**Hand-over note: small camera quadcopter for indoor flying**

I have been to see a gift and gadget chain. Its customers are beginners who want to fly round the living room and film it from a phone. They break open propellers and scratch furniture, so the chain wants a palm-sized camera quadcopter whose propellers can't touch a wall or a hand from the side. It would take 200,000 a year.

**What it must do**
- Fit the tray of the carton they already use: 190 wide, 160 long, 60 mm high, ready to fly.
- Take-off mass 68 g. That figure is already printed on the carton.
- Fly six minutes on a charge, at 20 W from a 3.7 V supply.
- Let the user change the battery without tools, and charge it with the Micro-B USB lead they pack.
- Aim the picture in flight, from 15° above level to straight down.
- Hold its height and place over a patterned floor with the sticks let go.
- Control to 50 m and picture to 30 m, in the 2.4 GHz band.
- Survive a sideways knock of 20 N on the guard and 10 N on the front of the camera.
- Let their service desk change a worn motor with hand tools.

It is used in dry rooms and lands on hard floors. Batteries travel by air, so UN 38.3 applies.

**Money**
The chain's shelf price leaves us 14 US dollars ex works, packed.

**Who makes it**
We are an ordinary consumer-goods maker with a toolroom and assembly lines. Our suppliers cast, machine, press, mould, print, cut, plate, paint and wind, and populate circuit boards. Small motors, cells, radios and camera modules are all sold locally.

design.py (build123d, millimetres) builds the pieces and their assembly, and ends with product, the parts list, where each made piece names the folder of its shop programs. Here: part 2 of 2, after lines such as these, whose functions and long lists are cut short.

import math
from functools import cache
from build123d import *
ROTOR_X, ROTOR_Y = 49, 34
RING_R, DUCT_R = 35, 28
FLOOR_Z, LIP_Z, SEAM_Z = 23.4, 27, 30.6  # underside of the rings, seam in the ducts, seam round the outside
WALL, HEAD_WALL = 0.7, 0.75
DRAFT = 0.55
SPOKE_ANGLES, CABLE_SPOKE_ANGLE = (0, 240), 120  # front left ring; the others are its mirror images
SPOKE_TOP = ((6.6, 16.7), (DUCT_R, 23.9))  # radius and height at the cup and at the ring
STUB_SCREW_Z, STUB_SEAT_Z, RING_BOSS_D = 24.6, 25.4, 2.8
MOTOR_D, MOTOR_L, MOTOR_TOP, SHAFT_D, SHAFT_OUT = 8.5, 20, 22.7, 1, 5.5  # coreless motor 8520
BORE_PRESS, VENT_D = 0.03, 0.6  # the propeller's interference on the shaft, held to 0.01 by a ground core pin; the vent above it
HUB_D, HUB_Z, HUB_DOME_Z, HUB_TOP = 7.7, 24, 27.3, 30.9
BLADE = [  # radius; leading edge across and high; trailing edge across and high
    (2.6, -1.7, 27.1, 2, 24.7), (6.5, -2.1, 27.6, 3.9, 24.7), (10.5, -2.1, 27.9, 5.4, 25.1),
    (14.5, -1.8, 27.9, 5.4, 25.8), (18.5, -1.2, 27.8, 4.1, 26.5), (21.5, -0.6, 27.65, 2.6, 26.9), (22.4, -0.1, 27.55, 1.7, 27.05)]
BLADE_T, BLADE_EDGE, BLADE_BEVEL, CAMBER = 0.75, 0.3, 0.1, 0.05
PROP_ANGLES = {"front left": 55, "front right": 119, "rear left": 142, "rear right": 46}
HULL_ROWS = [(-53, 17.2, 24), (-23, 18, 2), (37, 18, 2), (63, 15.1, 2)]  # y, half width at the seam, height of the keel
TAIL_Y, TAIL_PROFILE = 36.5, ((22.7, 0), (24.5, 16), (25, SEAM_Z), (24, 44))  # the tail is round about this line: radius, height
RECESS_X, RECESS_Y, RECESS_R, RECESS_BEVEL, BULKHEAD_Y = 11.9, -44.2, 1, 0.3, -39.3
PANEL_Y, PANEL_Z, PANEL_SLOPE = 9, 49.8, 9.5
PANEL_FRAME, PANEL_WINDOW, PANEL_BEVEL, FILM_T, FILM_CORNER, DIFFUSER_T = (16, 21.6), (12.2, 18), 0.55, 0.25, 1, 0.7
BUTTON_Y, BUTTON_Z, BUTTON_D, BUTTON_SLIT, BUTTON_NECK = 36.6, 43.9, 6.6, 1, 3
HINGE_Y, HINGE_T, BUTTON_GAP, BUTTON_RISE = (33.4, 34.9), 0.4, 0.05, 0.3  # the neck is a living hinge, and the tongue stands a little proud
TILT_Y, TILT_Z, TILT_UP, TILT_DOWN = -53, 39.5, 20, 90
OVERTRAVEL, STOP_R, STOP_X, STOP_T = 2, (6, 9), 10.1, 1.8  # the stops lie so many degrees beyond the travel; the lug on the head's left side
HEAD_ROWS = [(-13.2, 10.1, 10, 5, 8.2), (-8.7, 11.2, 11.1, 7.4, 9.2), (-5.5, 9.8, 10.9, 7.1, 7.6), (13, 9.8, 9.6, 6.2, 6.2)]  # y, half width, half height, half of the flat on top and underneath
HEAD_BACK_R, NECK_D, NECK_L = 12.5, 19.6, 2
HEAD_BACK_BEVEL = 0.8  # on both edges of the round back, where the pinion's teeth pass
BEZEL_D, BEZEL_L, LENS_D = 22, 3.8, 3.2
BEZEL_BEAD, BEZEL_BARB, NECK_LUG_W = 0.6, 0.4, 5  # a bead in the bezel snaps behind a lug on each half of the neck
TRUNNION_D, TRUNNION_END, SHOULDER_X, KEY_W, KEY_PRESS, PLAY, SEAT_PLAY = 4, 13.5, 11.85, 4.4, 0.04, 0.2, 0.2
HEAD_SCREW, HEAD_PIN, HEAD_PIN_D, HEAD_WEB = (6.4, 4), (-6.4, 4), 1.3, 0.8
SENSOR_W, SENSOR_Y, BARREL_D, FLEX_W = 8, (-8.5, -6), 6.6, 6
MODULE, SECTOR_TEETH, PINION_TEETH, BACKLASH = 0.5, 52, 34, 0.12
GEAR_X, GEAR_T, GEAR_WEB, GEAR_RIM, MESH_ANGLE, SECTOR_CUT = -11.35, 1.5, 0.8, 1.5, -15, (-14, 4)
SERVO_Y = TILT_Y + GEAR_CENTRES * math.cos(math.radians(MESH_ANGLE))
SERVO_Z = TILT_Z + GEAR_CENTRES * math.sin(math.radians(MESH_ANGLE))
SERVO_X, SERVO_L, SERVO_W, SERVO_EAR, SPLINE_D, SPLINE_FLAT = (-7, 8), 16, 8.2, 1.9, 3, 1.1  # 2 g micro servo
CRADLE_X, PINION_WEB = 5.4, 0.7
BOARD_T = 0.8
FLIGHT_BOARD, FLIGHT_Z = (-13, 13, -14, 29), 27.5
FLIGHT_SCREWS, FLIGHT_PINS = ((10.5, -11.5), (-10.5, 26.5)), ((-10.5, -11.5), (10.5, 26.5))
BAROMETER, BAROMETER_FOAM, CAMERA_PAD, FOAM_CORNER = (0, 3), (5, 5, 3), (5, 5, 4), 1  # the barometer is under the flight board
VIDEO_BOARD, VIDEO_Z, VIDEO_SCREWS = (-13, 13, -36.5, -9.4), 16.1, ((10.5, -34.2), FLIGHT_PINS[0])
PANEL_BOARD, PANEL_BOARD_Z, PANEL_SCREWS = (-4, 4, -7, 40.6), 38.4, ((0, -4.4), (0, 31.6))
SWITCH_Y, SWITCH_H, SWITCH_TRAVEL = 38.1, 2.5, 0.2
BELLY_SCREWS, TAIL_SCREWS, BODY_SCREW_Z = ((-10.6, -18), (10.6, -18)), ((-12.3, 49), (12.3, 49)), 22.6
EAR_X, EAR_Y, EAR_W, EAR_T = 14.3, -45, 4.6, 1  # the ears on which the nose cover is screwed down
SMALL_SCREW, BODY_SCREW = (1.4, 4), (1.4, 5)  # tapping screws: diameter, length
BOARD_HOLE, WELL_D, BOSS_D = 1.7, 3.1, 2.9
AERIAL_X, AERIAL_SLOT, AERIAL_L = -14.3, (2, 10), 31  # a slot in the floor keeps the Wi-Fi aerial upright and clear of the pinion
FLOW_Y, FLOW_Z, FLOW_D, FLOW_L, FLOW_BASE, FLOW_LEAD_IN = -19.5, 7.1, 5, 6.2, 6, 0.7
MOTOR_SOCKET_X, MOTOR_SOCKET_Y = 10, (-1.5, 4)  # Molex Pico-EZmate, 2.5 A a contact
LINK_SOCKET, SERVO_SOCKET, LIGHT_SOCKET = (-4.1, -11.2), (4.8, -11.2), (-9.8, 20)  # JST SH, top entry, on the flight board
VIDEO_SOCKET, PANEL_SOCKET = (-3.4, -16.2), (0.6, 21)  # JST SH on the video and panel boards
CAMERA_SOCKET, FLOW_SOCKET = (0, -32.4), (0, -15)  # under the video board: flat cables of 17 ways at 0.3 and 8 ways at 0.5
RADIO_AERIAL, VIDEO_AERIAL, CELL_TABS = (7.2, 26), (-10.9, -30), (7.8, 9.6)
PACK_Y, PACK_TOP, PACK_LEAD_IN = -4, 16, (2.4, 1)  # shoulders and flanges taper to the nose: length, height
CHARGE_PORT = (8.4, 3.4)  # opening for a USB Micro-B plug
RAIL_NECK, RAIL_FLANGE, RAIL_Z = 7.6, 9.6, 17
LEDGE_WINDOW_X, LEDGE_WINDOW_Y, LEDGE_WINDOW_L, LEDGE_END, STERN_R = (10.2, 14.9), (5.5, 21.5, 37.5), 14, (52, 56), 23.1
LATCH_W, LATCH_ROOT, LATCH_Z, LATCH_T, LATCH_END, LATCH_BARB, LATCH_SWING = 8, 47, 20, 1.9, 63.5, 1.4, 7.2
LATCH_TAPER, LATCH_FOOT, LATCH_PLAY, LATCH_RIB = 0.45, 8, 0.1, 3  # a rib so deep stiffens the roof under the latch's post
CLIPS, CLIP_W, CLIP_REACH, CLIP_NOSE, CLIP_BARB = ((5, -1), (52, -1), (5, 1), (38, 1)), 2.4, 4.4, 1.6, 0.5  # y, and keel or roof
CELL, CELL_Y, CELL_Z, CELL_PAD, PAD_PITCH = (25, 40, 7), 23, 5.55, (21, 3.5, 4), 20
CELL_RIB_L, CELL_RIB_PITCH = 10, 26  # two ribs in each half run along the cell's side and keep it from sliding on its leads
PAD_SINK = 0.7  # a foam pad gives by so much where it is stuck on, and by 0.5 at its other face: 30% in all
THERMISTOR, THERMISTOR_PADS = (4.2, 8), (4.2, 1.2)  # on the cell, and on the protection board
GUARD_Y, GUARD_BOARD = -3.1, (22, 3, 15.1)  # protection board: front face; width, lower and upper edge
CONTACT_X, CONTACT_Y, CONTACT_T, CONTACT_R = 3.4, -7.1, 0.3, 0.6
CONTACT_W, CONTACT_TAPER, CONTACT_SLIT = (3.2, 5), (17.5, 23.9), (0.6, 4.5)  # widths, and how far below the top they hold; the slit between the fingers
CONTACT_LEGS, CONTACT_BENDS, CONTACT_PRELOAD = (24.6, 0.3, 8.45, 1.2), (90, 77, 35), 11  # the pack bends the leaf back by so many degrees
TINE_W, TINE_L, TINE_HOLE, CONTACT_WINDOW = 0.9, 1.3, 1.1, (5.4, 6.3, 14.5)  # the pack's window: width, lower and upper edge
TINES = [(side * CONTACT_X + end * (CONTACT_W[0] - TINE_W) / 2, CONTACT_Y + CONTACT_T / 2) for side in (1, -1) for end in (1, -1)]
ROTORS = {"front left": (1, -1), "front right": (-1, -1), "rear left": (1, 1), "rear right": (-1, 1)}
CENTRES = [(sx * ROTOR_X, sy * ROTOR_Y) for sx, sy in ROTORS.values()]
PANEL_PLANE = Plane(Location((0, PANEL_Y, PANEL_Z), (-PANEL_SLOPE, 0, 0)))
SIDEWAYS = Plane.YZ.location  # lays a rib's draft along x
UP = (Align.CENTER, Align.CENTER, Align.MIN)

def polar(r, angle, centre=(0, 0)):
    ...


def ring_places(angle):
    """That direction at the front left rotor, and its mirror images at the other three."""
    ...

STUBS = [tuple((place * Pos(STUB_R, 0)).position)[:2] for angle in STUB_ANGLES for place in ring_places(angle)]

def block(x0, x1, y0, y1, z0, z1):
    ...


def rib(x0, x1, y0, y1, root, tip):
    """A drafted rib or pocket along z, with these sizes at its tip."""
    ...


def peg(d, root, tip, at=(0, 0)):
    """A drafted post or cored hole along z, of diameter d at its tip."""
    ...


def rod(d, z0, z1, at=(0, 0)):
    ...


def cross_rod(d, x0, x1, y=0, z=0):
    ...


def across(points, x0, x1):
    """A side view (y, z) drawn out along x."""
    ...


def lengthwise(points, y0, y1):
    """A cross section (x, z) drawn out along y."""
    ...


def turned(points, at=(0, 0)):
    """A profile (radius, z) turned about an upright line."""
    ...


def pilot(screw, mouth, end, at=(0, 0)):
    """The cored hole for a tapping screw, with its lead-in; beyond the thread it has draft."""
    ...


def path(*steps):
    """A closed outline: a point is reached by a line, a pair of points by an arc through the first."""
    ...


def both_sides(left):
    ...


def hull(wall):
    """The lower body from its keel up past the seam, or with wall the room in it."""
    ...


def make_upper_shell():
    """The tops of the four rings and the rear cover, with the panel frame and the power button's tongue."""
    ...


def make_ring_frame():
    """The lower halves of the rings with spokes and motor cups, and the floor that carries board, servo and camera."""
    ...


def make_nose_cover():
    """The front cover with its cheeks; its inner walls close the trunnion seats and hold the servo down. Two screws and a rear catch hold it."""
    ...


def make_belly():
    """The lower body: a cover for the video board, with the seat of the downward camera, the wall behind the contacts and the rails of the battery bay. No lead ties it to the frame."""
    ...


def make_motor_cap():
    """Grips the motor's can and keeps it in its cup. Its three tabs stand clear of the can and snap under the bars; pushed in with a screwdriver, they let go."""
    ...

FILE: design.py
def blade_section(r, y0, z0, y1, z1, hand):
    """A cambered plate, bevelled over a tenth of its chord to a narrow land at each edge."""
    steep = math.hypot(1, (z1 - z0) / (y1 - y0))
    def side(way):
        stations = ((0, BLADE_EDGE), (BLADE_BEVEL, BLADE_T), (0.5, BLADE_T), (1 - BLADE_BEVEL, BLADE_T), (1, BLADE_EDGE))
        return [(r, hand * (y0 + s * (y1 - y0)), z0 + s * (z1 - z0) + 4 * CAMBER * (y1 - y0) * s * (1 - s) + way * steep * t / 2) for s, t in stations]
    a, b = side(1), side(-1)[::-1]
    return path(a[0], a[1], a[2:4], a[4], b[0], b[1], b[2:4], b[4])


def propeller(hand):
    """Two blades on a bullet hub that is pressed on until the shaft's end meets the step in its bore; hand 1 turns clockwise, seen from above."""
    r, bore, dome = HUB_D / 2, (SHAFT_D - BORE_PRESS) / 2, HUB_TOP - HUB_DOME_Z
    with BuildPart() as prop:
        with BuildSketch(Plane.XZ):
            with BuildLine():
                Polyline((1, HUB_TOP), (0, HUB_TOP), (0, HUB_Z), (r - 0.25, HUB_Z), (r, HUB_Z + 0.3), (r, HUB_DOME_Z))
                TangentArc((r, HUB_DOME_Z), (1, HUB_TOP), tangent=(0, 1))
            make_face()
        revolve(axis=Axis.Z)
        blade = Solid.make_loft([blade_section(*row, hand) for row in BLADE])
        with PolarLocations(0, 2):
            add(blade)
        add(turned([(1.4, HUB_Z - 1), (r - 0.85, HUB_Z - 1), (r - 0.95, HUB_DOME_Z + 0.2), (1.9, HUB_TOP - dome / 2.4), (1.5, HUB_TOP - dome / 2.4)]), mode=Mode.SUBTRACT)
        add(turned([(0, HUB_Z), (bore + 0.25, HUB_Z), (bore, HUB_Z + 0.3), (bore, MOTOR_TOP + SHAFT_OUT), (VENT_D / 2, MOTOR_TOP + SHAFT_OUT), (VENT_D / 2, HUB_TOP), (0, HUB_TOP)]), mode=Mode.SUBTRACT)
    return prop.part


def make_propeller_cw():
    return propeller(1)


def make_propeller_ccw():
    return propeller(-1)


def make_motor_can():
    """The bought motor's fixed part: can, bronze bush, magnet on its tube, and brush cap. Front face at z = 0."""
    r, bush = MOTOR_D / 2, SHAFT_D / 2 + 0.02
    with BuildPart() as can:
        with BuildSketch(Plane.XZ):
            Polygon((bush, 0.6), (1.4, 0.6), (1.4, 0), (r - 0.3, 0), (r, -0.3), (r, 0.3 - MOTOR_L), (r - 0.3, -MOTOR_L), (0, -MOTOR_L), (0, 0.6 - MOTOR_L), (bush, 0.6 - MOTOR_L),
                    (bush, 1.6 - MOTOR_L), (r - 1, 1.6 - MOTOR_L), (r - 1, 3 - MOTOR_L), (r - 0.45, 3 - MOTOR_L), (r - 0.45, -0.45), (1.3, -0.45), (1.3, -1.8),
                    (r - 1.2, -1.8), (r - 1.2, 5 - MOTOR_L), (bush, 5 - MOTOR_L), (bush, 6.5 - MOTOR_L), (0.8, 6.5 - MOTOR_L), (0.8, -1.2), (bush, -1.2), align=None)
        revolve(axis=Axis.Z)
    return can.part


def make_motor_rotor():
    """The bought motor's moving part: shaft, commutator and hollow coil."""
    r, shaft = MOTOR_D / 2, SHAFT_D / 2
    with BuildPart() as rotor:
        with BuildSketch(Plane.XZ):
            Polygon((0, SHAFT_OUT), (shaft - 0.15, SHAFT_OUT), (shaft, SHAFT_OUT - 0.15), (shaft, 4.9 - MOTOR_L), (1, 4.9 - MOTOR_L), (1, 4.4 - MOTOR_L), (r - 1.05, 4.4 - MOTOR_L), (r - 1.05, -1.4),
                    (r - 0.6, -1.4), (r - 0.6, 3.5 - MOTOR_L), (0.9, 3.5 - MOTOR_L), (0.9, 1.7 - MOTOR_L), (shaft, 1.7 - MOTOR_L), (shaft, 0.65 - MOTOR_L), (0, 0.65 - MOTOR_L), align=None)
        revolve(axis=Axis.Z)
    return rotor.part


# Camera head, about the tilt axis

@cache
def head(wall, lower):
    """One half of the camera head's skin, standing on its parting face, or with wall the room in it."""
    sections = []
    for k, (y, w, h, *flats) in enumerate(HEAD_ROWS):
        flat = flats[lower]
        y, w, h, flat = y + wall * (1, 0.1, -0.2, 0)[k], w - wall * (1.05 if k else 0.8), h - wall * (1 if k else 0.9), flat - wall / 2
        side = (w - 0.12, h - (w - flat) - 0.6)
        bulge = ((side[0] + flat) / 2 + 0.12 * (w - flat), (side[1] + h) / 2 + 0.12 * (w - flat))
        a = [(x, y, z) for x, z in ((w + 0.018 * wall, -wall), side, bulge, (flat, h))]
        b = [(-x, y, z) for x, y, z in a[::-1]]
        sections.append(path(a[0], a[1], a[2:], b[0], b[1:3], b[3]))
    r, edge, out = HEAD_BACK_R - wall, HEAD_ROWS[-1][1] - HEAD_BACK_BEVEL - wall * math.tan(math.radians(22.5)), 3
    back = turned([(0, -edge - out), (r - out, -edge - out), (r, -edge), (r, edge), (r - out, edge + out), (0, edge + out)])
    scrap = block(-15, 15, 0, 20, -5, 15) - back.moved(SIDEWAYS)
    return (Solid.make_loft(sections, ruled=True) - scrap).solid()


def flex_slot(lower):
    """Lets the camera's flat cable run straight from the axis at every tilt.."""
    half = FLEX_W / 2 + 0.5
    return rib(-half - 2, half + 2, -2, 15, 12, -1) if lower else rib(-half, half, 8, 15, -1, 5.5)


def head_half(lower):
    """One screw and a pin hold the halves together at the back, and the bezel at the front."""
    front, (y0, y1), neck = HEAD_ROWS[0][0], SENSOR_Y, NECK_D / 2
    lug = [(neck - 0.3, BEZEL_BEAD + 0.2), (neck + BEZEL_BARB + 0.02, BEZEL_BEAD + 0.2), (neck + BEZEL_BARB + 0.02, BEZEL_BEAD + 0.6), (neck, NECK_L), (neck - 0.3, NECK_L)]
    with BuildPart() as half:
        add(head(0, lower))
        with BuildSketch(Plane.XZ.offset(-front)):
            Circle(neck)
        extrude(amount=NECK_L)
        add(turned(lug).moved(Plane.XZ.offset(-front).location) & block(-NECK_LUG_W / 2, NECK_LUG_W / 2, -20, 0, 0, 15))
        add([cross_rod(TRUNNION_D, 0, TRUNNION_END), cross_rod(TRUNNION_D + 2, 0, SHOULDER_X)])
        split(bisect_by=Plane.XY, keep=Keep.TOP)
        if not lower:  # the stop lug, and the whole right trunnion with its square
            add([block(0, SHOULDER_X - 0.2, *STOP_R, 0, STOP_T), block(-SHOULDER_X, 0, -KEY_W / 2, KEY_W / 2, 0, KEY_W / 2)])
            add([block(-SHOULDER_X, GEAR_X + GEAR_T, -KEY_W / 2, KEY_W / 2, -KEY_W / 2, 1), cross_rod(TRUNNION_D, -TRUNNION_END, GEAR_X)])
        add(head(HEAD_WALL, lower), mode=Mode.SUBTRACT)
        with BuildSketch(Plane.XZ.offset(-front - HEAD_WALL - 0.1)):
            Circle(neck - HEAD_WALL)
        extrude(amount=4, mode=Mode.SUBTRACT)
        # Ribs that crush on the camera module, and the posts that join the halves
        add(both_sides(rib(2.1, 2.85, y0 - 0.8, y1 + 0.8, 10.5, SENSOR_W / 2 - 1.3)))
        add(block(-5, 5, y0, y1, 0, SENSOR_W / 2 - 0.04), mode=Mode.SUBTRACT)
        add(flex_slot(lower), mode=Mode.SUBTRACT)
        posts = zip((WELL_D + 2 * WALL, 2.8) if lower else (RING_BOSS_D, 1.8), (HEAD_SCREW, HEAD_PIN))
        add([(peg(d, 12, 0, at) & head(HEAD_WALL / 2, lower)).solid() for d, at in posts])
        if lower:
            add([peg(WELL_D, 13, HEAD_WEB, HEAD_SCREW), rod(SMALL_SCREW[0] + 0.2, -1, 2, HEAD_SCREW), rod(HEAD_PIN_D, -1, 3, HEAD_PIN)], mode=Mode.SUBTRACT)
            mirror(about=Plane.XY, mode=Mode.REPLACE)
        else:
            add((rib(-SHOULDER_X, -7.3, -0.45, 0.45, 12, 0) & head(HEAD_WALL / 2, lower)).solid())
            add(pilot(SMALL_SCREW, 0, 8, HEAD_SCREW), mode=Mode.SUBTRACT)
            add(turned([(0, 1), (HEAD_PIN_D / 2 - 0.05, 1), (HEAD_PIN_D / 2 - 0.05, -2.1), (HEAD_PIN_D / 2 - 0.25, -2.4), (0, -2.4)], HEAD_PIN))
    return half.part


def make_camera_top():
    return head_half(False)


def make_camera_bottom():
    return head_half(True)


def make_lens_bezel():
    """Snapped over the neck of both halves of the head. Back face at z = 0, the lens looks along +z."""
    r, bead, face = BEZEL_D / 2, NECK_D / 2 + 0.02, BEZEL_L
    bore = bead + BEZEL_BARB + 0.02
    with BuildPart() as bezel:
        with BuildSketch(Plane.XZ):
            Polygon((bead + 0.25, 0), (r, 0), (r - 0.05, face - 0.6), (r - 0.7, face), (9.7, face), (9.5, face - 0.4), (9, face - 0.4), (8.8, face - 0.1), (8.2, face - 0.1), (8, face - 0.35),
                    (2.6, face - 0.35), (LENS_D / 2, face - 1.2), (LENS_D / 2, face - 1.9), (2.6, face - 1.9), (3.3, face - 1.1), (bore, face - 1.1), (bore, BEZEL_BEAD + 0.2), (bead, BEZEL_BEAD), (bead, 0.3), align=None)
        revolve(axis=Axis.Z)
    return bezel.part


def make_camera_module():
    """Bought: sensor on its base, lens barrel and front glass. Back face at z = 0, it looks along +z."""
    back, base = SENSOR_Y[1], SENSOR_Y[1] - SENSOR_Y[0]
    barrel = back - HEAD_ROWS[0][0] + BEZEL_L - 2
    with BuildPart() as module:
        Box(SENSOR_W, SENSOR_W, base, align=UP)
        Cylinder(BARREL_D / 2, barrel, align=UP)
        Cylinder(LENS_D / 2 - 0.05, barrel + 0.7, align=UP)
        fillet(module.edges().sort_by(Axis.Z)[-1], 0.45)
    return module.part


def gear_teeth(teeth, first, last, phase):
    """The steps of an outline along involute teeth, 20 degrees pressure angle; tooth 0 points to phase."""
    pitch = MODULE * teeth / 2
    base, tip, root = pitch * math.cos(math.radians(20)), pitch + MODULE, pitch - 1.25 * MODULE
    involute = lambda r: math.tan(a := math.acos(min(base / r, 1))) - a
    half = lambda r: math.degrees((math.pi * MODULE - BACKLASH) / (4 * pitch) + involute(pitch) - involute(r))
    steps = []
    for k in range(first, last + 1):
        at = lambda r, side: polar(r, phase + k * 360 / teeth + side * half(r))
        steps += [at(root, -1), [at(pitch, -1), at(tip, -1)], at(tip, 1), [at(pitch, 1), at(root, 1)]]
    return steps


def make_tilt_sector():
    """Pressed on the square of the right trunnion."""
    hub = KEY_W / 2 + 1.9
    with BuildPart() as sector:
        with BuildSketch():
            add(Face(path((0, 0), *gear_teeth(SECTOR_TEETH, *SECTOR_CUT, MESH_ANGLE))))
            Circle(hub)
            Rectangle(KEY_W - KEY_PRESS, KEY_W - KEY_PRESS, mode=Mode.SUBTRACT)
            with PolarLocations(7.9, 3, -90, 120):
                Circle(2, mode=Mode.SUBTRACT)
        extrude(amount=GEAR_T)
        with BuildSketch(Plane.XY.offset(GEAR_WEB)):
            Circle(MODULE * SECTOR_TEETH / 2 - GEAR_RIM)
            Circle(hub + 0.1, mode=Mode.SUBTRACT)
        extrude(amount=GEAR_T, mode=Mode.SUBTRACT)
    return sector.part


def make_tilt_pinion():
    """Keyed on the servo's output and held by its centre screw."""
    with BuildPart() as pinion:
        with BuildSketch():
            add(Face(path(*gear_teeth(PINION_TEETH, 0, PINION_TEETH - 1, MESH_ANGLE + 180 + 180 / PINION_TEETH))))
            with PolarLocations(4.9, 6, 30):
                Circle(1.8, mode=Mode.SUBTRACT)
        extrude(amount=GEAR_T)
        with BuildSketch(Plane.XY.offset(GEAR_WEB)):
            Circle(MODULE * PINION_TEETH / 2 - GEAR_RIM)
        extrude(amount=GEAR_T, mode=Mode.SUBTRACT)
        with BuildSketch(Plane.XY.offset(GEAR_WEB)):
            Circle(SPLINE_D / 2 + 0.8)
        extrude(amount=SERVO_X[0] - 0.4 - GEAR_X - GEAR_WEB)
        Cylinder(SMALL_SCREW[0] / 2 + 0.1, PINION_WEB, align=UP, mode=Mode.SUBTRACT)
        with BuildSketch(Plane.XY.offset(PINION_WEB)):
            Circle(SPLINE_D / 2)
            with Locations((SPLINE_FLAT, 0)):
                Rectangle(1, SPLINE_D, align=(Align.MIN, Align.CENTER), mode=Mode.SUBTRACT)
        extrude(amount=6, mode=Mode.SUBTRACT)
    return pinion.part


def make_servo_case():
    """Bought; the output lies on the x axis."""
    front = -SERVO_W / 2
    with BuildPart() as case:
        add(block(*SERVO_X, front, front + SERVO_L, -SERVO_W / 2, SERVO_W / 2))
        add(block(-CRADLE_X + WALL / 2 + 0.1, -CRADLE_X + WALL / 2 + 1.1, front - SERVO_EAR, front + SERVO_L + SERVO_EAR, -SERVO_W / 2, SERVO_W / 2))
        add(cross_rod(SPLINE_D + 0.06, SERVO_X[0], SERVO_X[0] + 4.05), mode=Mode.SUBTRACT)
    return case.part


def make_servo_output():
    with BuildPart() as output:
        add(cross_rod(SPLINE_D, GEAR_X + PINION_WEB, SERVO_X[0] + 4))
        add(cross_rod(0.78 * SMALL_SCREW[0], GEAR_X, GEAR_X + SMALL_SCREW[1] + 0.8), mode=Mode.SUBTRACT)
        add(block(GEAR_X, SERVO_X[0] - 0.4, SPLINE_FLAT, SPLINE_D, -SPLINE_D, SPLINE_D), mode=Mode.SUBTRACT)
    return output.part


# Battery

@cache
def pack(wall):
    """The left half of the battery pack with its rail, or with wall the room in it."""
    flange = [(RAIL_FLANGE, RAIL_Z + WALL), (RAIL_FLANGE, RAIL_Z), (RAIL_NECK, RAIL_Z)] if not wall else [(RAIL_NECK - wall, RAIL_Z + WALL + 0.02 - wall)]
    section = [(-wall, 0), (-wall, RAIL_Z + WALL + 0.12 - wall), *flange, (RAIL_NECK - wall, PACK_TOP - wall), (20, PACK_TOP - 0.15 - wall), (20, 0)]
    front = Solid.extrude(Face(Wire.make_polygon([(-5, PACK_Y + wall - 0.06, -1), (25, PACK_Y + wall + 0.3, -1), (25, -10, -1), (-5, -10, -1)])), (0, 0, 25))
    (length, drop), top = PACK_LEAD_IN, PACK_TOP - 1.1 * wall
    bevel = [(PACK_Y - length, top - 2 * drop), (PACK_Y + 2 * length, top + drop), (PACK_Y - length, top + drop)]
    shoulder = Solid.extrude(Face(Wire.make_polygon([(RAIL_NECK - wall, y, z) for y, z in bevel])), (15, 0, -0.2)) & block(0, 25, -10, 10, 0, PACK_TOP + 0.5 - wall)
    return ((hull(wall) & lengthwise(section, -6, 70)) - front - shoulder).solid()


def contact_window():
    """The protection board closes it from inside; the wall between the two windows keeps a key or coin off the pads."""
    width, low, high = CONTACT_WINDOW
    return block(CONTACT_X - width / 2, CONTACT_X + width / 2, PACK_Y - 20, GUARD_Y, low, high)


def clip_face(way):
    """The height of the inside of the keel or the roof, less the clips' clearance."""
    return RAIL_Z if way > 0 else HULL_ROWS[1][2] + WALL + 0.12


def clip_window(y, way):
    """The right half's window for a clip's barb, drawn for the left."""
    return block(CLIP_REACH - 0.05, CLIP_REACH + CLIP_NOSE + 0.2, y - CLIP_W / 2 - 0.15, y + CLIP_W / 2 + 0.15, clip_face(way) - way * 0.1, clip_face(way) + way * 25)


def charge_port():
    y = GUARD_Y + BOARD_T - 0.4
    return rib(y, y + CHARGE_PORT[1], 0, 4, -1, CHARGE_PORT[0] / 2).moved(SIDEWAYS)


def pack_latch():
    """A tapered arm on a post, which a strut braces against the roof and the wall of the rail."""
    roof, arm, post = RAIL_Z + WALL, LATCH_Z + LATCH_T, LATCH_ROOT - 1.4
    catch = TAIL_Y + math.sqrt(STERN_R ** 2 - (LATCH_W / 2) ** 2) - 0.1
    with BuildPart() as latch:
        with BuildSketch(Plane.YZ):
            Polygon((LATCH_ROOT - LATCH_FOOT - 1, roof - 0.3), (LATCH_ROOT, roof - 0.3), (LATCH_ROOT, arm - 0.1), (post, arm - 0.1), align=None)
            Polygon((LATCH_ROOT - LATCH_FOOT + 1.2, roof + 0.15), (post, roof + 0.15), (post, arm - 1), align=None, mode=Mode.SUBTRACT)
        extrude(amount=RAIL_NECK, taper=DRAFT)
        add(lengthwise([(LATCH_W / 2, arm), (RAIL_NECK + 0.1, roof + 1), (RAIL_NECK + 0.1, arm)], 30, 50), mode=Mode.SUBTRACT)
        with BuildSketch(Plane.YZ):
            Polygon((post + 0.1, roof + 0.2), (LATCH_ROOT - 0.1, roof + 0.2), (LATCH_ROOT - 0.1, LATCH_Z), (LATCH_END, LATCH_Z + LATCH_TAPER), (LATCH_END, arm + 0.8), (LATCH_END - 1, arm + 0.8), (LATCH_END - 1.3, arm),
                    (catch, arm), (catch, arm + LATCH_BARB), (catch - 0.5, arm + LATCH_BARB), (catch - 3.8, arm), (post + 0.1, arm), align=None)
        extrude(amount=LATCH_W / 2, both=True, taper=DRAFT)
    return latch.part


def pack_clip(y, way):
    """A rib inside the keel or the roof runs on across the seam as an arm with a square barb.."""
    face, tip = clip_face(way), -CLIP_REACH - CLIP_NOSE
    arm = [(0, 0), (-CLIP_REACH, 0), (-CLIP_REACH, CLIP_BARB), (-CLIP_REACH - 0.4, CLIP_BARB), (tip, -0.2), (tip, 0.06 - WALL), (0, -WALL)]
    root = rib(y - CLIP_W / 2, y + CLIP_W / 2, *sorted((face - way * WALL, face + way)), 18, 0).moved(SIDEWAYS) & pack(WALL / 2)
    return root + lengthwise([(x, face + way * z) for x, z in arm], y - CLIP_W / 2, y + CLIP_W / 2)


def pack_half(left):
    """Halves snapped together round the cell. The left one carries the latch and four clips, the right one their windows."""
    width, _, _ = GUARD_BOARD
    cell_ends = (CELL_Y - CELL[1] / 2 - 0.2 - WALL, CELL_Y + CELL[1] / 2 + 0.2)
    cell_ribs, cell_middle = [CELL_Y + end * CELL_RIB_PITCH / 2 for end in (-1, 1)], CELL_Z + CELL[2] / 2
    nose_y, (length, rise) = PACK_Y + 0.15, PACK_LEAD_IN
    with BuildPart() as ribs:
        add(rib(GUARD_Y + BOARD_T + 0.05, GUARD_Y + BOARD_T + 0.05 + WALL, 1, 17, 18, width / 2 - 1.2).moved(SIDEWAYS))
        add(rib(PACK_Y, GUARD_Y + BOARD_T + 0.5, 8.6, 8.6 + WALL, 18, width / 2 + 0.1).moved(SIDEWAYS))
        add([rib(y, y + WALL, 1, cell_middle, 18, CELL[0] / 2 - 2).moved(SIDEWAYS) for y in cell_ends])
        add([rib(y - CELL_RIB_L / 2, y + CELL_RIB_L / 2, cell_middle - WALL / 2, cell_middle + WALL / 2, 18, CELL[0] / 2 + PLAY).moved(SIDEWAYS) for y in cell_ribs])
        if left:
            add(rib(LATCH_ROOT - WALL, LATCH_ROOT, RAIL_Z - LATCH_RIB, RAIL_Z + 1, 18, 0).moved(SIDEWAYS))
        add(pack(WALL / 2), mode=Mode.INTERSECT)
    with BuildPart() as half:
        add(pack(0))
        with BuildSketch(Plane.YZ):  # the flange's nose is turned up like a ski
            Polygon((nose_y, RAIL_Z + 0.3), (nose_y + length + 0.9, RAIL_Z + 0.3), (nose_y + length + 0.9, RAIL_Z + WALL), (nose_y, RAIL_Z + WALL + rise), align=None)
        extrude(amount=RAIL_FLANGE, taper=DRAFT)
        add(across([(nose_y - length, RAIL_Z + 2 * rise), (nose_y - length, RAIL_Z), (nose_y + length, RAIL_Z)], RAIL_NECK, 12), mode=Mode.SUBTRACT)
        add(pack(WALL), mode=Mode.SUBTRACT)
        add(ribs.part)
        add([contact_window(), charge_port()], mode=Mode.SUBTRACT)
        if left:
            add([pack_latch(), *(pack_clip(*clip) for clip in CLIPS)])
        else:
            add([clip_window(*clip) for clip in CLIPS], mode=Mode.SUBTRACT)
            mirror(about=Plane.YZ, mode=Mode.REPLACE)
    return half.part


def make_battery_left():
    return pack_half(True)


def make_battery_right():
    return pack_half(False)


def make_cell():
    with BuildPart() as cell:
        Box(*CELL, align=UP)
        fillet(cell.edges().filter_by(Axis.Y), 2)
    return cell.part


def foam(width, length, thickness):
    with BuildPart() as pad:
        with BuildSketch():
            RectangleRounded(width, length, FOAM_CORNER)
        extrude(amount=thickness)
    return pad.part


def make_cell_pad():
    """One under the cell and two on it clamp it in the pack.."""
    return foam(*CELL_PAD)


def make_thermistor():
    """Bought: a thin-film bead that lies on the cell."""
    with BuildPart() as bead:
        Box(2, 4, 0.6, align=UP)
    return bead.part


def make_battery_contact():
    """A hairpin that hangs by two tines from the flight board."""
    with BuildPart() as contact:
        with BuildSketch(Plane.YZ):
            here, heading, inner, outer = Vector(0, 0), 0, [(0, CONTACT_T)], [(0, 0)]
            for leg, bend in zip(CONTACT_LEGS, (*CONTACT_BENDS, 0)):
                here += Vector(polar(leg, heading))
                centre = polar(CONTACT_R + CONTACT_T, heading + 90, (here.X, here.Y))
                for run, r in ((inner, CONTACT_R), (outer, CONTACT_R + CONTACT_T)):
                    run += [polar(r, heading - 90 + bend * f, centre) for f in ((0, 0.5, 1) if bend else (0,))]
                here, heading = Vector(outer[-1]), heading + bend
            steps = lambda run: [run[0], *(step for k in range(1, len(run) - 1, 3) for step in (run[k], run[k + 1:k + 3])), run[-1]]
            add(Face(path(*steps(outer), *steps(inner[::-1]))))
        extrude(amount=CONTACT_W[1], both=True)
        with BuildSketch(Plane.XY.offset(-1)):
            half = [(CONTACT_W[0] / 2, -1), *((w / 2, y) for w, y in zip(CONTACT_W, CONTACT_TAPER)), (CONTACT_W[1] / 2, 30)]
            Polygon(*half, *((-x, y) for x, y in half[::-1]), align=None)
            Rectangle(CONTACT_W[0] - 2 * TINE_W, 2 * TINE_L, mode=Mode.SUBTRACT)
        extrude(amount=8, mode=Mode.INTERSECT)
        slit_end, fall = outer[-4], sum(CONTACT_BENDS[:2])  # from the crown's bend back along the leaf
        with BuildSketch(Plane((0, *slit_end), x_dir=(1, 0, 0), z_dir=(0, *polar(1, fall + 90)))):
            SlotOverall(2 * CONTACT_SLIT[1], CONTACT_SLIT[0], rotation=90)
        extrude(amount=1.4, both=True, mode=Mode.SUBTRACT)
    return contact.part

# Boards and what sits on them

def board(extent, holes, notches=(), tines=()):
    x0, x1, y0, y1 = extent
    with BuildPart() as blank:
        with BuildSketch():
            with Locations(((x0 + x1) / 2, (y0 + y1) / 2)):
                RectangleRounded(x1 - x0, y1 - y0, 1.5)
            for at in holes:
                with Locations(at):
                    Circle(BOARD_HOLE / 2, mode=Mode.SUBTRACT)
            for at in tines:
                with Locations(at):
                    Circle(TINE_HOLE / 2, mode=Mode.SUBTRACT)
            for x, y in notches:
                with Locations((x + math.copysign(3, x), y)):
                    SlotCenterToCenter(6, WELL_D + 2 * WALL + 0.7, mode=Mode.SUBTRACT)
        extrude(amount=BOARD_T)
    return blank.part


def make_flight_board():
    return board(FLIGHT_BOARD, FLIGHT_SCREWS + FLIGHT_PINS, tines=TINES)


def make_video_board():
    return board(VIDEO_BOARD, VIDEO_SCREWS, BELLY_SCREWS)


def make_panel_board():
    return board(PANEL_BOARD, PANEL_SCREWS)


def make_protection_board():
    """Its upper edge steps down under the bevelled shoulders of the pack."""
    width, low, high = GUARD_BOARD
    half = [(RAIL_NECK - 2, 0), (RAIL_NECK - 0.7, 0.8), (width / 2, 0.8), (width / 2, high - low)]
    with BuildPart() as blank:
        with BuildSketch():
            Polygon(*half, *((-x, y) for x, y in half[::-1]), align=None)
            fillet(vertices(), 1.2)
        extrude(amount=BOARD_T)
    return blank.part


def make_diffuser():
    """A milky plate that traps the icon film under the panel's frame; its cross-shaped foot stands on the panel board, between the lamps that light all the icons together."""
    with BuildPart() as diffuser:
        foot = PANEL_BOARD_Z + BOARD_T
        add([rib(-WALL / 2, WALL / 2, PANEL_Y - 2.2, PANEL_Y + 2.2, 52, foot), rib(-2.2, 2.2, PANEL_Y - WALL / 2, PANEL_Y + WALL / 2, 52, foot)])
        split(bisect_by=PANEL_PLANE.offset(-WALL - FILM_T - DIFFUSER_T / 2), keep=Keep.BOTTOM)
        with BuildSketch(PANEL_PLANE.offset(-WALL - FILM_T)):
            RectangleRounded(PANEL_WINDOW[0] + 1.1, PANEL_WINDOW[1] + 0.9, 1)
        extrude(amount=DIFFUSER_T * 1.05, dir=(0, 0, -1))
    return diffuser.part


def make_icon_film():
    with BuildPart() as film:
        with BuildSketch():
            RectangleRounded(PANEL_WINDOW[0] + 1, PANEL_WINDOW[1] + 0.9, FILM_CORNER)
        extrude(amount=FILM_T)
    return film.part


def make_barometer_foam():
    """Open-celled and without adhesive: squeezed by 0.5 between its tray and the barometer's lid, it passes the air's pressure, but no wash or light."""
    return foam(*BAROMETER_FOAM)


def make_camera_pad():
    """It sticks the downward camera to the video board, lets it find its seat in the belly, and presses it there."""
    return foam(*CAMERA_PAD)


def make_switch_body():
    with BuildPart() as body:
        Box(4.2, 3.2, SWITCH_H - 0.8, align=UP)
        add(rod(1.85, 0.4, SWITCH_H), mode=Mode.SUBTRACT)
    return body.part


def make_switch_stem():
    with BuildPart() as stem:
        add(rod(1.8, 0.4 + SWITCH_TRAVEL, SWITCH_H))
    return stem.part


def make_flow_camera():
    """Bought. Back face at z = 0, it looks along +z."""
    with BuildPart() as module:
        Box(FLOW_BASE, FLOW_BASE, 2.2, align=UP)
        Cylinder(FLOW_D / 2, FLOW_L, align=UP)
    return module.part


def tapping_screw(d, length):
    head_r, head_h = 0.95 * d, 0.83 * d
    with BuildPart() as screw:
        with BuildSketch(Plane.XZ):
            Polygon((0, -length), (0.1 * d, -length), (d / 2, 0.8 * d - length), (d / 2, 0), (head_r, 0), (head_r, 0.58 * head_h), (0.7 * head_r, head_h), (0, head_h), align=None)
        revolve(axis=Axis.Z)
        with Locations((0, 0, head_h)):
            Box(d, 0.25 * d, d * 0.8, mode=Mode.SUBTRACT)
            Box(0.25 * d, d, d * 0.8, mode=Mode.SUBTRACT)
    return screw.part


def make_small_screw():
    return tapping_screw(*SMALL_SCREW)


def make_body_screw():
    return tapping_screw(*BODY_SCREW)


# Leads

def lead(d, finish, corners, body="frame", start=()):
    """A wire along straight runs, with bends of a little over three diameters at the corners."""
    corners, r = [Vector(corner) for corner in corners], max(3.2 * d, 1.3)
    ways = [(b - a).normalized() for a, b in zip(corners, corners[1:])]
    points = [(corners[0], ways[0])]
    for corner, before, after in zip(corners[1:], ways, ways[1:]):
        reach = r * math.tan(math.radians(before.get_angle(after)) / 2)
        points += [(corner - before * reach, before), (corner + after * reach, after)]
    return {"d": d, "finish": finish, "through": [*start, *([body, list(at), list(way)] for at, way in (*points, (corners[-1], ways[-1])))]}


def motor_leads():
    """From each brush cap out through the foot of the cup, along the groove of the wide spoke and through the hollow ring to the socket."""
    (r0, z0), (r1, z1) = SPOKE_TOP
    sunk, level, socket_z = WALL + 0.5, LIP_Z + 0.4, FLIGHT_Z + BOARD_T + 0.9
    foot = MOTOR_TOP - MOTOR_L - 0.35
    run = [(1, foot), (5.6, foot), (r0 - 0.7, z0 - sunk - 0.25), (r1, z1 - sunk), (r1 + 3.2, z1 - sunk), (r1 + 3.2, level)]
    for side, end in ROTORS.values():
        for core, finish in ((1, "black plastic"), (-1, "#3a3a3c plastic")):
            beside = polar(0.35 * core, CABLE_SPOKE_ANGLE + 90, (ROTOR_X, -ROTOR_Y))
            corners = [(side * x, -end * y, z) for r, z in run for x, y in [polar(r, CABLE_SPOKE_ANGLE, beside)]]
            pin = MOTOR_SOCKET_Y[end > 0] + end * core * 0.6
            yield lead(0.7, finish, [*corners, (side * 19, pin, socket_z), (side * (MOTOR_SOCKET_X + 2), pin, socket_z)])


def body_leads():
    """Each is plugged in the open, before the cover over it goes on; the lead to the top lies in a loop, so that the top can be held beside the frame."""
    flight, video, panel = FLIGHT_Z + BOARD_T, VIDEO_Z + BOARD_T, PANEL_BOARD_Z + BOARD_T
    tab_z, arch, loop = GUARD_BOARD[2] - CELL_TABS[1], flight + 7.2, flight + 14.5
    plug, offset = 2.9, 0.45  # the mouth of a JST SH socket: height, and shift from its middle
    red, black, yellow, white, blue = (f"{colour} plastic" for colour in ("red", "black", "yellow", "white", "blue"))
    for side, finish in ((1, red), (-1, black)):
        yield lead(1.3, finish, [(side * CELL_TABS[0], CELL_Y - CELL[1] / 2, CELL_Z + 1.5), (side * CELL_TABS[0], GUARD_Y + BOARD_T, tab_z)], "battery")
        x, z, pad = THERMISTOR[0] + side * 0.5, CELL_Z + CELL[2] + 0.3, GUARD_BOARD[2] - THERMISTOR_PADS[1]
        yield lead(0.3, white, [(x, THERMISTOR[1] - 2, z), (x, 4, z), (x, 0, pad), (x, GUARD_Y + BOARD_T, pad)], "battery")
    for k, finish in enumerate((black, red, yellow), -1):
        x0, y0, x1, y1 = SERVO_X[1] - 1.6 + 0.7 * k, SERVO_Y - SERVO_W / 2 + SERVO_L, SERVO_SOCKET[0] + k, SERVO_SOCKET[1] + offset
        yield lead(0.6, finish, [(x0, y0, arch), (x0, y0 + 1.5, arch), (x1, y1 - 3, arch), (x1, y1, arch), (x1, y1, flight + plug)])
    for pin, finish in zip((-1.5, -0.5, 0.5, 1.5), (red, black, yellow, white)):
        (x0, y0), (x1, y1) = ((x + pin, y + offset) for x, y in (VIDEO_SOCKET, LINK_SOCKET))
        yield lead(0.6, finish, [(x0, y0, video + plug), (x0, y0, arch), (x1, y1, arch), (x1, y1, flight + plug)])
    for pin, finish in zip((-1.5, -0.5, 0.5, 1.5), (red, blue, white, black)):
        x0, y0, x1, y1 = PANEL_SOCKET[0] + 2.5, PANEL_SOCKET[1] + pin, LIGHT_SOCKET[0] - offset, LIGHT_SOCKET[1] + pin
        yield lead(0.6, finish, [(x0, y0, panel + 1.5), (x0 + 8, y0, panel + 1.5), (x0 + 8, y0, arch), (x1 + 4.5, y1, arch), (x1 + 4.5, y1, loop), (x1, y1, loop), (x1, y1, flight + plug)])
    x, y = RADIO_AERIAL
    yield lead(0.6, white, [(x, y, flight), (x, y, flight + 4.5), (x, y + AERIAL_L - 3.7, flight + 4.5)])
    x, y = VIDEO_AERIAL
    yield lead(0.6, white, [(x, y, video), (x, y, video + 1.5), (AERIAL_X, y, FLOOR_Z - 1), (AERIAL_X, y, video + AERIAL_L - 1)])

    flex, drop, over, back = "#b5742a plastic", BULKHEAD_Y + 1.9, TILT_Z + 1.1, FLOW_Z + FLOW_L - 0.5
    yield lead(0.2, flex, [(0, FLOW_Y + FLOW_BASE / 2, back), (0, FLOW_SOCKET[1] + 6.2, back), (0, FLOW_SOCKET[1] + 6.2, VIDEO_Z - 0.6), (0, FLOW_SOCKET[1] + 1, VIDEO_Z - 0.6)])
    in_head = [["camera head", [0, TILT_Y + y, TILT_Z], [0, 1, 0]] for y in (SENSOR_Y[1], -3.5)]
    fold = [(0, drop, FLOOR_Z + 4.5), (0, drop + 5, FLOOR_Z + 4.5), (0, drop + 5, FLOOR_Z - 2), (0, drop, FLOOR_Z - 2)]
    yield lead(0.2, flex, [(0, TILT_Y + 4, TILT_Z + 0.4), (0, drop, over), *fold, (0, drop, VIDEO_Z - 0.6), (0, CAMERA_SOCKET[1], VIDEO_Z - 0.6)], start=in_head)


if __name__ == "__main__":
    cw, ccw, cap, can, rotor = make_propeller_cw(), make_propeller_ccw(), make_motor_cap(), make_motor_can(), make_motor_rotor()
    small_screw, body_screw, contact, cell_pad = make_small_screw(), make_body_screw(), make_battery_contact(), make_cell_pad()
    at_rotor = {name: Location((*centre, 0), PROP_ANGLES[name]) for name, centre in zip(ROTORS, CENTRES)}
    at_motor = {name: Location((*centre, MOTOR_TOP)) for name, centre in zip(ROTORS, CENTRES)}
    clockwise, anticlockwise = ("front left", "rear right"), ("front right", "rear left")
    at_head, at_servo, at_switch = Location((0, TILT_Y, TILT_Z)), Location((0, SERVO_Y, SERVO_Z)), Location((0, SWITCH_Y, PANEL_BOARD_Z + BOARD_T))
    gear_plane, flipped = Plane.YZ.offset(GEAR_X).location, Rot(180, 0, 0)
    assembly = Compound(children=[
        Location() * make_ring_frame(),  # Ring frame-1
        Location() * make_upper_shell(),  # Upper shell-1
        Location() * make_nose_cover(),  # Nose cover-1
        Location() * make_belly(),  # Belly-1
        *[at_motor[name] * can for name in clockwise],  # Motor can
        *[at_motor[name] * rotor for name in clockwise],  # Motor rotor
        *[at_motor[name] * can for name in anticlockwise],  # Motor can CCW
        *[at_motor[name] * rotor for name in anticlockwise],  # Motor rotor CCW
        *[place * cap for place in ring_places(0)],  # Motor cap
        *[at_rotor[name] * cw for name in clockwise],  # Propeller CW
        *[at_rotor[name] * ccw for name in anticlockwise],  # Propeller CCW
        at_head * make_camera_top(),  # Camera top-1
        at_head * make_camera_bottom(),  # Camera bottom-1
        at_head * Location((0, HEAD_ROWS[0][0], 0), (90, 0, 0)) * make_lens_bezel(),  # Lens bezel-1
        at_head * Location((0, SENSOR_Y[1], 0), (90, 0, 0)) * make_camera_module(),  # Camera module-1
        at_head * gear_plane * make_tilt_sector(),  # Tilt sector-1
        at_servo * gear_plane * make_tilt_pinion(),  # Tilt pinion-1
        at_servo * make_servo_case(),  # Servo case-1
        at_servo * make_servo_output(),  # Servo output-1
        Location((0, 0, FLIGHT_Z)) * make_flight_board(),  # Flight board-1
        Location((*BAROMETER, FLOOR_Z + WALL)) * make_barometer_foam(),  # Barometer foam-1
        Location((0, 0, VIDEO_Z)) * make_video_board(),  # Video board-1
        Location((0, FLOW_Y, FLOW_Z + FLOW_L)) * flipped * make_flow_camera(),  # Flow camera-1
        Location((0, FLOW_Y, FLOW_Z + FLOW_L - PAD_SINK)) * make_camera_pad(),  # Camera pad-1
        Location((0, 0, PANEL_BOARD_Z)) * make_panel_board(),  # Panel board-1
        at_switch * make_switch_body(),  # Switch body-1
        at_switch * make_switch_stem(),  # Switch stem-1
        Location() * make_diffuser(),  # Diffuser-1
        PANEL_PLANE.offset(-WALL - FILM_T).location * make_icon_film(),  # Icon film-1
        Location() * make_battery_left(),  # Battery left-1
        Location() * make_battery_right(),  # Battery right-1
        Location((0, CELL_Y, CELL_Z)) * make_cell(),  # Cell-1
        Location((0, CELL_Y, CELL_Z + PAD_SINK - CELL_PAD[2])) * cell_pad,  # Cell pad-1
        *[Location((0, CELL_Y + end * PAD_PITCH / 2, CELL_Z + CELL[2] - PAD_SINK)) * cell_pad for end in (-1, 1)],  # Cell pad
        Location((*THERMISTOR, CELL_Z + CELL[2])) * make_thermistor(),  # Thermistor-1
        Location((0, GUARD_Y, GUARD_BOARD[2]), (-90, 0, 0)) * make_protection_board(),  # Protection board-1
        *[Location((side * CONTACT_X, CONTACT_Y, FLIGHT_Z + TINE_L), (-90, 0, 0)) * contact for side in (1, -1)],  # Battery contact
        *[Location((*at, STUB_SCREW_Z)) * flipped * small_screw for at in STUBS],  # Small screw
        *[Location((*at, FLIGHT_Z + BOARD_T)) * small_screw for at in FLIGHT_SCREWS],  # Small screw
        *[Location((*at, VIDEO_Z)) * flipped * small_screw for at in VIDEO_SCREWS],  # Small screw
        *[Location((*at, PANEL_BOARD_Z)) * flipped * small_screw for at in PANEL_SCREWS],  # Small screw
        *[Location((side * EAR_X, EAR_Y, TILT_Z - EAR_T)) * flipped * small_screw for side in (1, -1)],  # Small screw
        at_servo * gear_plane * flipped * small_screw,  # Small screw-17
        at_head * Location((*HEAD_SCREW, -HEAD_WEB)) * flipped * small_screw,  # Small screw-18
        *[Location((*at, BODY_SCREW_Z)) * flipped * body_screw for at in (*BELLY_SCREWS, *TAIL_SCREWS)],  # Body screw
    ])

    grey, black = "#48484a plastic", "#232325 plastic"
    cw_motor, ccw_motor = (f"coreless brushed motor 8520 {hand}, 3.7 V 9 W, 55000 rpm unloaded, 0.5 ohm, 1 mm shaft, leads with Pico-EZmate plug" for hand in ("CW", "CCW"))
    servo = "micro servo 2 g with overload clutch that slips at 0.03 N m, 3.7 V, 180 degrees, 0.02 N m, lead with 1 mm plug"
    switch = "SMD tactile switch 4.2 x 3.2 x 2.5, 1.6 N, 12 V 50 mA"
    made = lambda folder, material, finish, **more: {"folder": folder, "material": material, "finish": finish, **more}
    copies = lambda name, first, last: [f"{name}-{k}" for k in range(first, last + 1)]
    propellers, hands = ["Propeller CW-1", "Propeller CCW-1", "Propeller CCW-2", "Propeller CW-2"], ["-1", " CCW-1", " CCW-2", "-2"]
    cans, armatures = ([part + hand for hand in hands] for part in ("Motor can", "Motor rotor"))
    rotors = [(f"{name} rotor", k, centre, propellers[k]) for k, (name, centre) in enumerate(zip(ROTORS, CENTRES))]
    spin = lambda turns: {name: 360 * turns for name, *_ in rotors}
    above, below, right = {"from": [0, 0, 1], "travel": 60}, {"from": [0, 0, -1], "travel": 45}, {"from": [-1, 0, 0], "travel": 30}
    tongue_r = BUTTON_D / 2 - BUTTON_SLIT + 0.01
    button_root = BUTTON_Y - tongue_r
    button_swing = math.degrees((SWITCH_TRAVEL + BUTTON_GAP) / (SWITCH_Y - button_root))

    product = {
        "name": "Mini camera quadcopter with ring guards",
        "yearly": 200000,
        "balances": True,
        "pieces": {
            "Ring frame": made("ring_frame", "PP", grey),
            "Upper shell": made("upper_shell", "PP", grey),
            "Nose cover": made("nose_cover", "PP", grey),
            "Belly": made("belly", "PP", grey),
            "Motor cap": made("motor_cap", "PP", black),
            "Propeller CW": made("propeller_cw", "PP", "#363638 plastic"),
            "Propeller CCW": made("propeller_ccw", "PP", "#363638 plastic"),
            "Camera top": made("camera_top", "PP", black),
            "Camera bottom": made("camera_bottom", "PP", black),
            "Lens bezel": made("lens_bezel", "PP", black),
            "Tilt sector": made("tilt_sector", "PA6", "black plastic"),
            "Tilt pinion": made("tilt_pinion", "acetal (POM)", "white plastic"),
            "Diffuser": made("diffuser", "PP", "opal white plastic"),
            "Icon film": made("icon_film", "PC", "#141416 smoked plastic"),  # clear film, printed black round four icons
            "Battery left": made("battery_left", "PP", grey),
            "Battery right": made("battery_right", "PP", grey),
            "Cell pad": made("cell_pad", "foam", "black foam"),
            "Barometer foam": made("barometer_foam", "foam", "black foam"),
            "Camera pad": made("camera_pad", "foam", "black foam"),
            "Battery contact": made("battery_contact", "phosphor bronze", "gold", flexible=True),
            "Flight board": made("flight_board", "FR4", "green"),
            "Video board": made("video_board", "FR4", "blue"),
            "Panel board": made("panel_board", "FR4", "green"),
            "Protection board": made("protection_board", "FR4", "green"),
            "Motor can": {"bought": cw_motor, "material": "steel", "finish": "nickel", "grams": 4},
            "Motor rotor": {"bought": cw_motor, "material": "copper", "finish": "copper", "grams": 0.9},
            "Motor can CCW": {"bought": ccw_motor, "material": "steel", "finish": "nickel", "grams": 4},
            "Motor rotor CCW": {"bought": ccw_motor, "material": "copper", "finish": "copper", "grams": 0.9},
            "Servo case": {"bought": servo, "material": "ABS", "finish": "#27407a plastic", "grams": 1.9},
            "Servo output": {"bought": servo, "material": "acetal (POM)", "finish": "white plastic", "grams": 0.1},
            "Switch body": {"bought": switch, "material": "PA6", "finish": "black plastic", "grams": 0.04},
            "Switch stem": {"bought": switch, "material": "PA6", "finish": "white plastic", "grams": 0.01},
            "Camera module": {"bought": "camera module 640 x 480, 2.8 V 0.1 W, with lens and flat cable", "material": "glass", "finish": "#55585c plastic", "grams": 0.5},
            "Flow camera": {"bought": "optical-flow camera module 320 x 240, 2.8 V 0.05 W, with lens and flat cable", "material": "glass", "finish": "black plastic", "grams": 0.3},
            "Cell": {"bought": "lithium polymer pouch cell 702540, 3.7 V 580 mAh 25C", "material": "aluminium", "finish": "aluminium", "grams": 14},
            "Thermistor": {"bought": "thin-film NTC thermistor 10k, with leads", "material": "PET", "finish": "#b5742a plastic", "grams": 0.02},
            "Small screw": {"bought": "TAPPING %gx%g" % SMALL_SCREW},
            "Body screw": {"bought": "TAPPING %gx%g" % BODY_SCREW},
        },
        "bodies": {
            "frame": ["Ring frame-1"],
            **{name: [armatures[k], prop] for name, k, _, prop in rotors},
            "camera head": ["Camera top-1", "Camera bottom-1", "Lens bezel-1", "Camera module-1", "Tilt sector-1", "Small screw-18"],
            "servo output": ["Servo output-1", "Tilt pinion-1", "Small screw-17"],
            "switch stem": ["Switch stem-1"],
            "battery": ["Battery left-1", "Battery right-1", "Cell-1", *copies("Cell pad", 1, 3), "Thermistor-1", "Protection board-1"],
        },
        "joins": [
            *[join for _, k, _, prop in rotors for join in ([cans[k], "Ring frame-1", "press"], [f"Motor cap-{k + 1}", "Ring frame-1", "snap"], [f"Motor cap-{k + 1}", cans[k], "press"], [prop, armatures[k], "press"])],
            ["Nose cover-1", "Upper shell-1", "snap"], ["Battery left-1", "Battery right-1", "snap"],
            ["Lens bezel-1", "Camera top-1", "snap"], ["Lens bezel-1", "Camera bottom-1", "snap"], ["Tilt sector-1", "Camera top-1", "press"],
            # Self-adhesive foam and tape
            ["Camera pad-1", "Flow camera-1", "glue"], ["Camera pad-1", "Video board-1", "glue"], *[[piece, "Cell-1", "glue"] for piece in (*copies("Cell pad", 1, 3), "Thermistor-1")],
            ["Switch body-1", "Panel board-1", "solder"], *[[leaf, "Flight board-1", "solder"] for leaf in copies("Battery contact", 1, 2)],
        ],
        "joints": [
            *[{"name": name, "type": "hinge", "on": "frame", "moves": name, "at": [*centre, HUB_Z], "axis": [0, 0, -1 if "CCW" not in prop else 1]} for name, _, centre, prop in rotors],
            {"name": "camera tilt", "type": "hinge", "on": "frame", "moves": "camera head", "at": [0, TILT_Y, TILT_Z], "axis": [1, 0, 0], "range": [-TILT_UP - OVERTRAVEL, TILT_DOWN + OVERTRAVEL]},
            {"name": "servo output", "type": "hinge", "on": "frame", "moves": "servo output", "at": [0, SERVO_Y, SERVO_Z], "axis": [1, 0, 0]},  # its own stops allow 180 degrees, of which the head's stops leave 174
            {"name": "switch", "type": "slide", "on": "frame", "moves": "switch stem", "at": [0, SWITCH_Y, PANEL_BOARD_Z], "axis": [0, 0, -1], "range": [0, SWITCH_TRAVEL]},
            {"name": "battery", "type": "slide", "on": "frame", "moves": "battery", "at": [0, CELL_Y, RAIL_Z], "axis": [0, 1, 0], "range": [0, 70], "comes_out": True,
             "after": {"battery latch": LATCH_SWING}, "holds_by": ["Battery left-1", "Belly-1"]},
        ],
        "limbs": [
            {"name": "battery latch", "of": "Battery left-1", "box": [[-LATCH_W, LATCH_ROOT, LATCH_Z - 0.5], [LATCH_W, LATCH_END + 1, FLOOR_Z]], "at": [0, LATCH_ROOT, LATCH_Z + LATCH_T / 2], "axis": [-1, 0, 0], "range": [0, LATCH_SWING]},
            {"name": "power button", "of": "Upper shell-1", "box": [[-tongue_r, button_root, PANEL_BOARD_Z], [tongue_r, BUTTON_Y + tongue_r, BUTTON_Z + 2]],
             "at": [0, button_root, BUTTON_Z], "axis": [-1, 0, 0], "range": [0, button_swing]},
        ],
        "followers": [{"joint": "switch", "between": ["Switch stem-1", "power button"], "toward": -1}],
        "stops": [{"joint": "battery", "at": 0, "between": ["Battery left-1", "Belly-1"]},
                  {"joint": "camera tilt", "at": -TILT_UP - OVERTRAVEL, "between": ["Camera top-1", "Ring frame-1"]},
                  {"joint": "camera tilt", "at": TILT_DOWN + OVERTRAVEL, "between": ["Lens bezel-1", "Ring frame-1"]}],
        "bends": [[leaf, "Protection board-1"] for leaf in copies("Battery contact", 1, 2)],
        "couples": [{"follows": "servo output", "drive": "camera tilt", "ratio": -SECTOR_TEETH / PINION_TEETH, "between": ["Tilt pinion-1", "Tilt sector-1"]}],
        # A rotor hovers at 30000 rpm with 0.9 mN m and 1.55 A; on a full pack it reaches 36000 rpm and lifts 28 g
        "drives": [
            *[{"joint": name, "by": [cans[k], armatures[k]], "rated": 0.0011, "peak": 0.0014, "speed": 36000 * 6} for name, k, *_ in rotors],
            {"joint": "camera tilt", "by": ["Servo case-1", "Servo output-1"], "rated": 0.008, "peak": 0.025, "speed": 300},
        ],
        # Rails
        #   VBAT  3.7 V, 10 A at most: cell > protection board (19 A cut-off; USB charger, 0.3 A, with a thermistor on the cell) > two contacts, soldered into the flight board at J1, J2
        #   VSW   3.7 V, 1 A: VBAT through Q5, which the power button sets and the controller holds; when it drops, pull-downs shut all motor switches
        #   +3V0  0.2 A: flight board U5, for the controller, inertial chip, barometer and radio
        #   +3V3  0.5 A: video board U2, from the 4 V of boost converter U4, which runs down to 2.5 V on VSW; for the Wi-Fi chip and lamps
        #   +2V8  0.06 A: from +3V3 by U3, for both cameras
        # Loads and inputs
        #   Motors 1 to 4, 2.3 A each, two of each hand: VBAT and low-side switches Q1 to Q4 with 2 A flyback diodes > 28 AWG pairs on J3 to J6
        #     The controller reads a 10 milliohm shunt under each switch, and stops all four when one motor draws over 4 A for 0.2 s
        #   Tilt servo with its potentiometer, 0.2 A: VSW and a pulse from the controller > three cores on J8
        #   Video board, 0.5 A: VSW and a serial link > four cores on J7
        #   Panel lamps, 25 mA, and the power button: VSW, switch Q7 and the latch > four cores on J9
        #   Front and downward cameras: flat cables on the video board's J2 and J3; its two status lamps: switch Q1
        #   Aerials: a 31 mm wire on each of the two radios, led clear of its board
        "cables": [*motor_leads(), *body_leads()],
        "order": [
            {"put": ["Ring frame-1"]},
            {"put": [*cans, *armatures], **above},
            {"put": copies("Motor cap", 1, 4), **above},
            {"group": "video", "steps": [  # with the link lead and the downward camera's flat cable plugged in on the bench
                {"put": ["Video board-1"]},
                {"put": ["Camera pad-1"], **below},
                {"put": ["Flow camera-1"], **below}]},
            {"put": ["@video"], **below},
            {"put": copies("Small screw", 11, 12), **below},
            {"put": ["Barometer foam-1"], **above},
            {"group": "flight", "steps": [{"put": ["Flight board-1"]}, {"put": copies("Battery contact", 1, 2), **below}]},
            {"put": ["@flight"], **above},  # then motors and link lead are plugged in from above
            {"put": copies("Small screw", 9, 10), **above},
            {"group": "camera", "steps": [
                {"put": ["Camera bottom-1"]},
                {"put": ["Camera module-1"], **above},
                {"put": ["Camera top-1"], **above},
                {"put": ["Small screw-18"], **below},
                {"put": ["Lens bezel-1"], "from": [0, -1, 0], "travel": 20},
                {"put": ["Tilt sector-1"], **right},
                {"group": "servo", "steps": [{"put": ["Servo case-1", "Servo output-1"]}, {"put": ["Tilt pinion-1"], **right}, {"put": ["Small screw-17"], **right}]},
                {"put": ["@servo"], **right}]},  # meshed with the head level and the servo at its place for that
            {"put": ["@camera"], **above},  # then the servo is plugged in from above, and the flat cable from below
            {"group": "top", "steps": [
                {"put": ["Upper shell-1"]},
                {"put": ["Icon film-1"], **below},
                {"put": ["Diffuser-1"], **below},
                {"group": "panel", "steps": [{"put": ["Panel board-1"]}, {"put": ["Switch body-1", "Switch stem-1"], **above}]},
                {"put": ["@panel"], **below},
                {"put": copies("Small screw", 13, 14), **below}]},
            {"put": ["@top"], **above},
            {"put": copies("Small screw", 1, 8), **below},
            {"put": ["Nose cover-1"], **above},
            {"put": copies("Small screw", 15, 16), **below},
            {"put": ["Belly-1"], **below},
            {"put": copies("Body screw", 1, 4), **below},
            {"put": propellers, **above},  # with each motor backed through the foot of its cup
            {"group": "pack", "steps": [
                {"put": ["Battery left-1"]},
                {"group": "cell", "steps": [{"put": ["Cell-1"]}, {"put": ["Cell pad-1"], **below}, {"put": ["Thermistor-1"], **above}, {"put": copies("Cell pad", 2, 3), **above}]},
                {"put": ["@cell", "Protection board-1"], **right},  # soldered together on the bench
                {"put": ["Battery right-1"], **right}]},
            {"put": ["@pack"], "from": [0, 1, 0], "travel": 75},
        ],
        "show": [
            {"move": {"power button": button_swing}, "seconds": 0.3},
            {"move": {"power button": 0}, "light": True, "seconds": 0.3},
            {"move": {**spin(2), "camera tilt": -TILT_UP}, "seconds": 1.2, "steady": True},
            {"move": {**spin(8), "camera tilt": TILT_DOWN}, "seconds": 2.2, "steady": True},
            {"move": {**spin(14), "camera tilt": 0}, "seconds": 2, "steady": True},
        ],
        "spec": {"size": [168, 140, None], "grams": 68, "volts": 3.7, "watts": 20, "run_hours": 0.1, "loads": [
            {"on": "Ring frame-1", "newtons": 20, "way": [-1, 0, 0], "at": [ROTOR_X + RING_R, ROTOR_Y, SEAM_Z - 0.3]},
            {"on": "Lens bezel-1", "newtons": 10, "way": [0, 1, 0], "at": [0, TILT_Y + HEAD_ROWS[0][0] - BEZEL_L, TILT_Z]}]},
    }
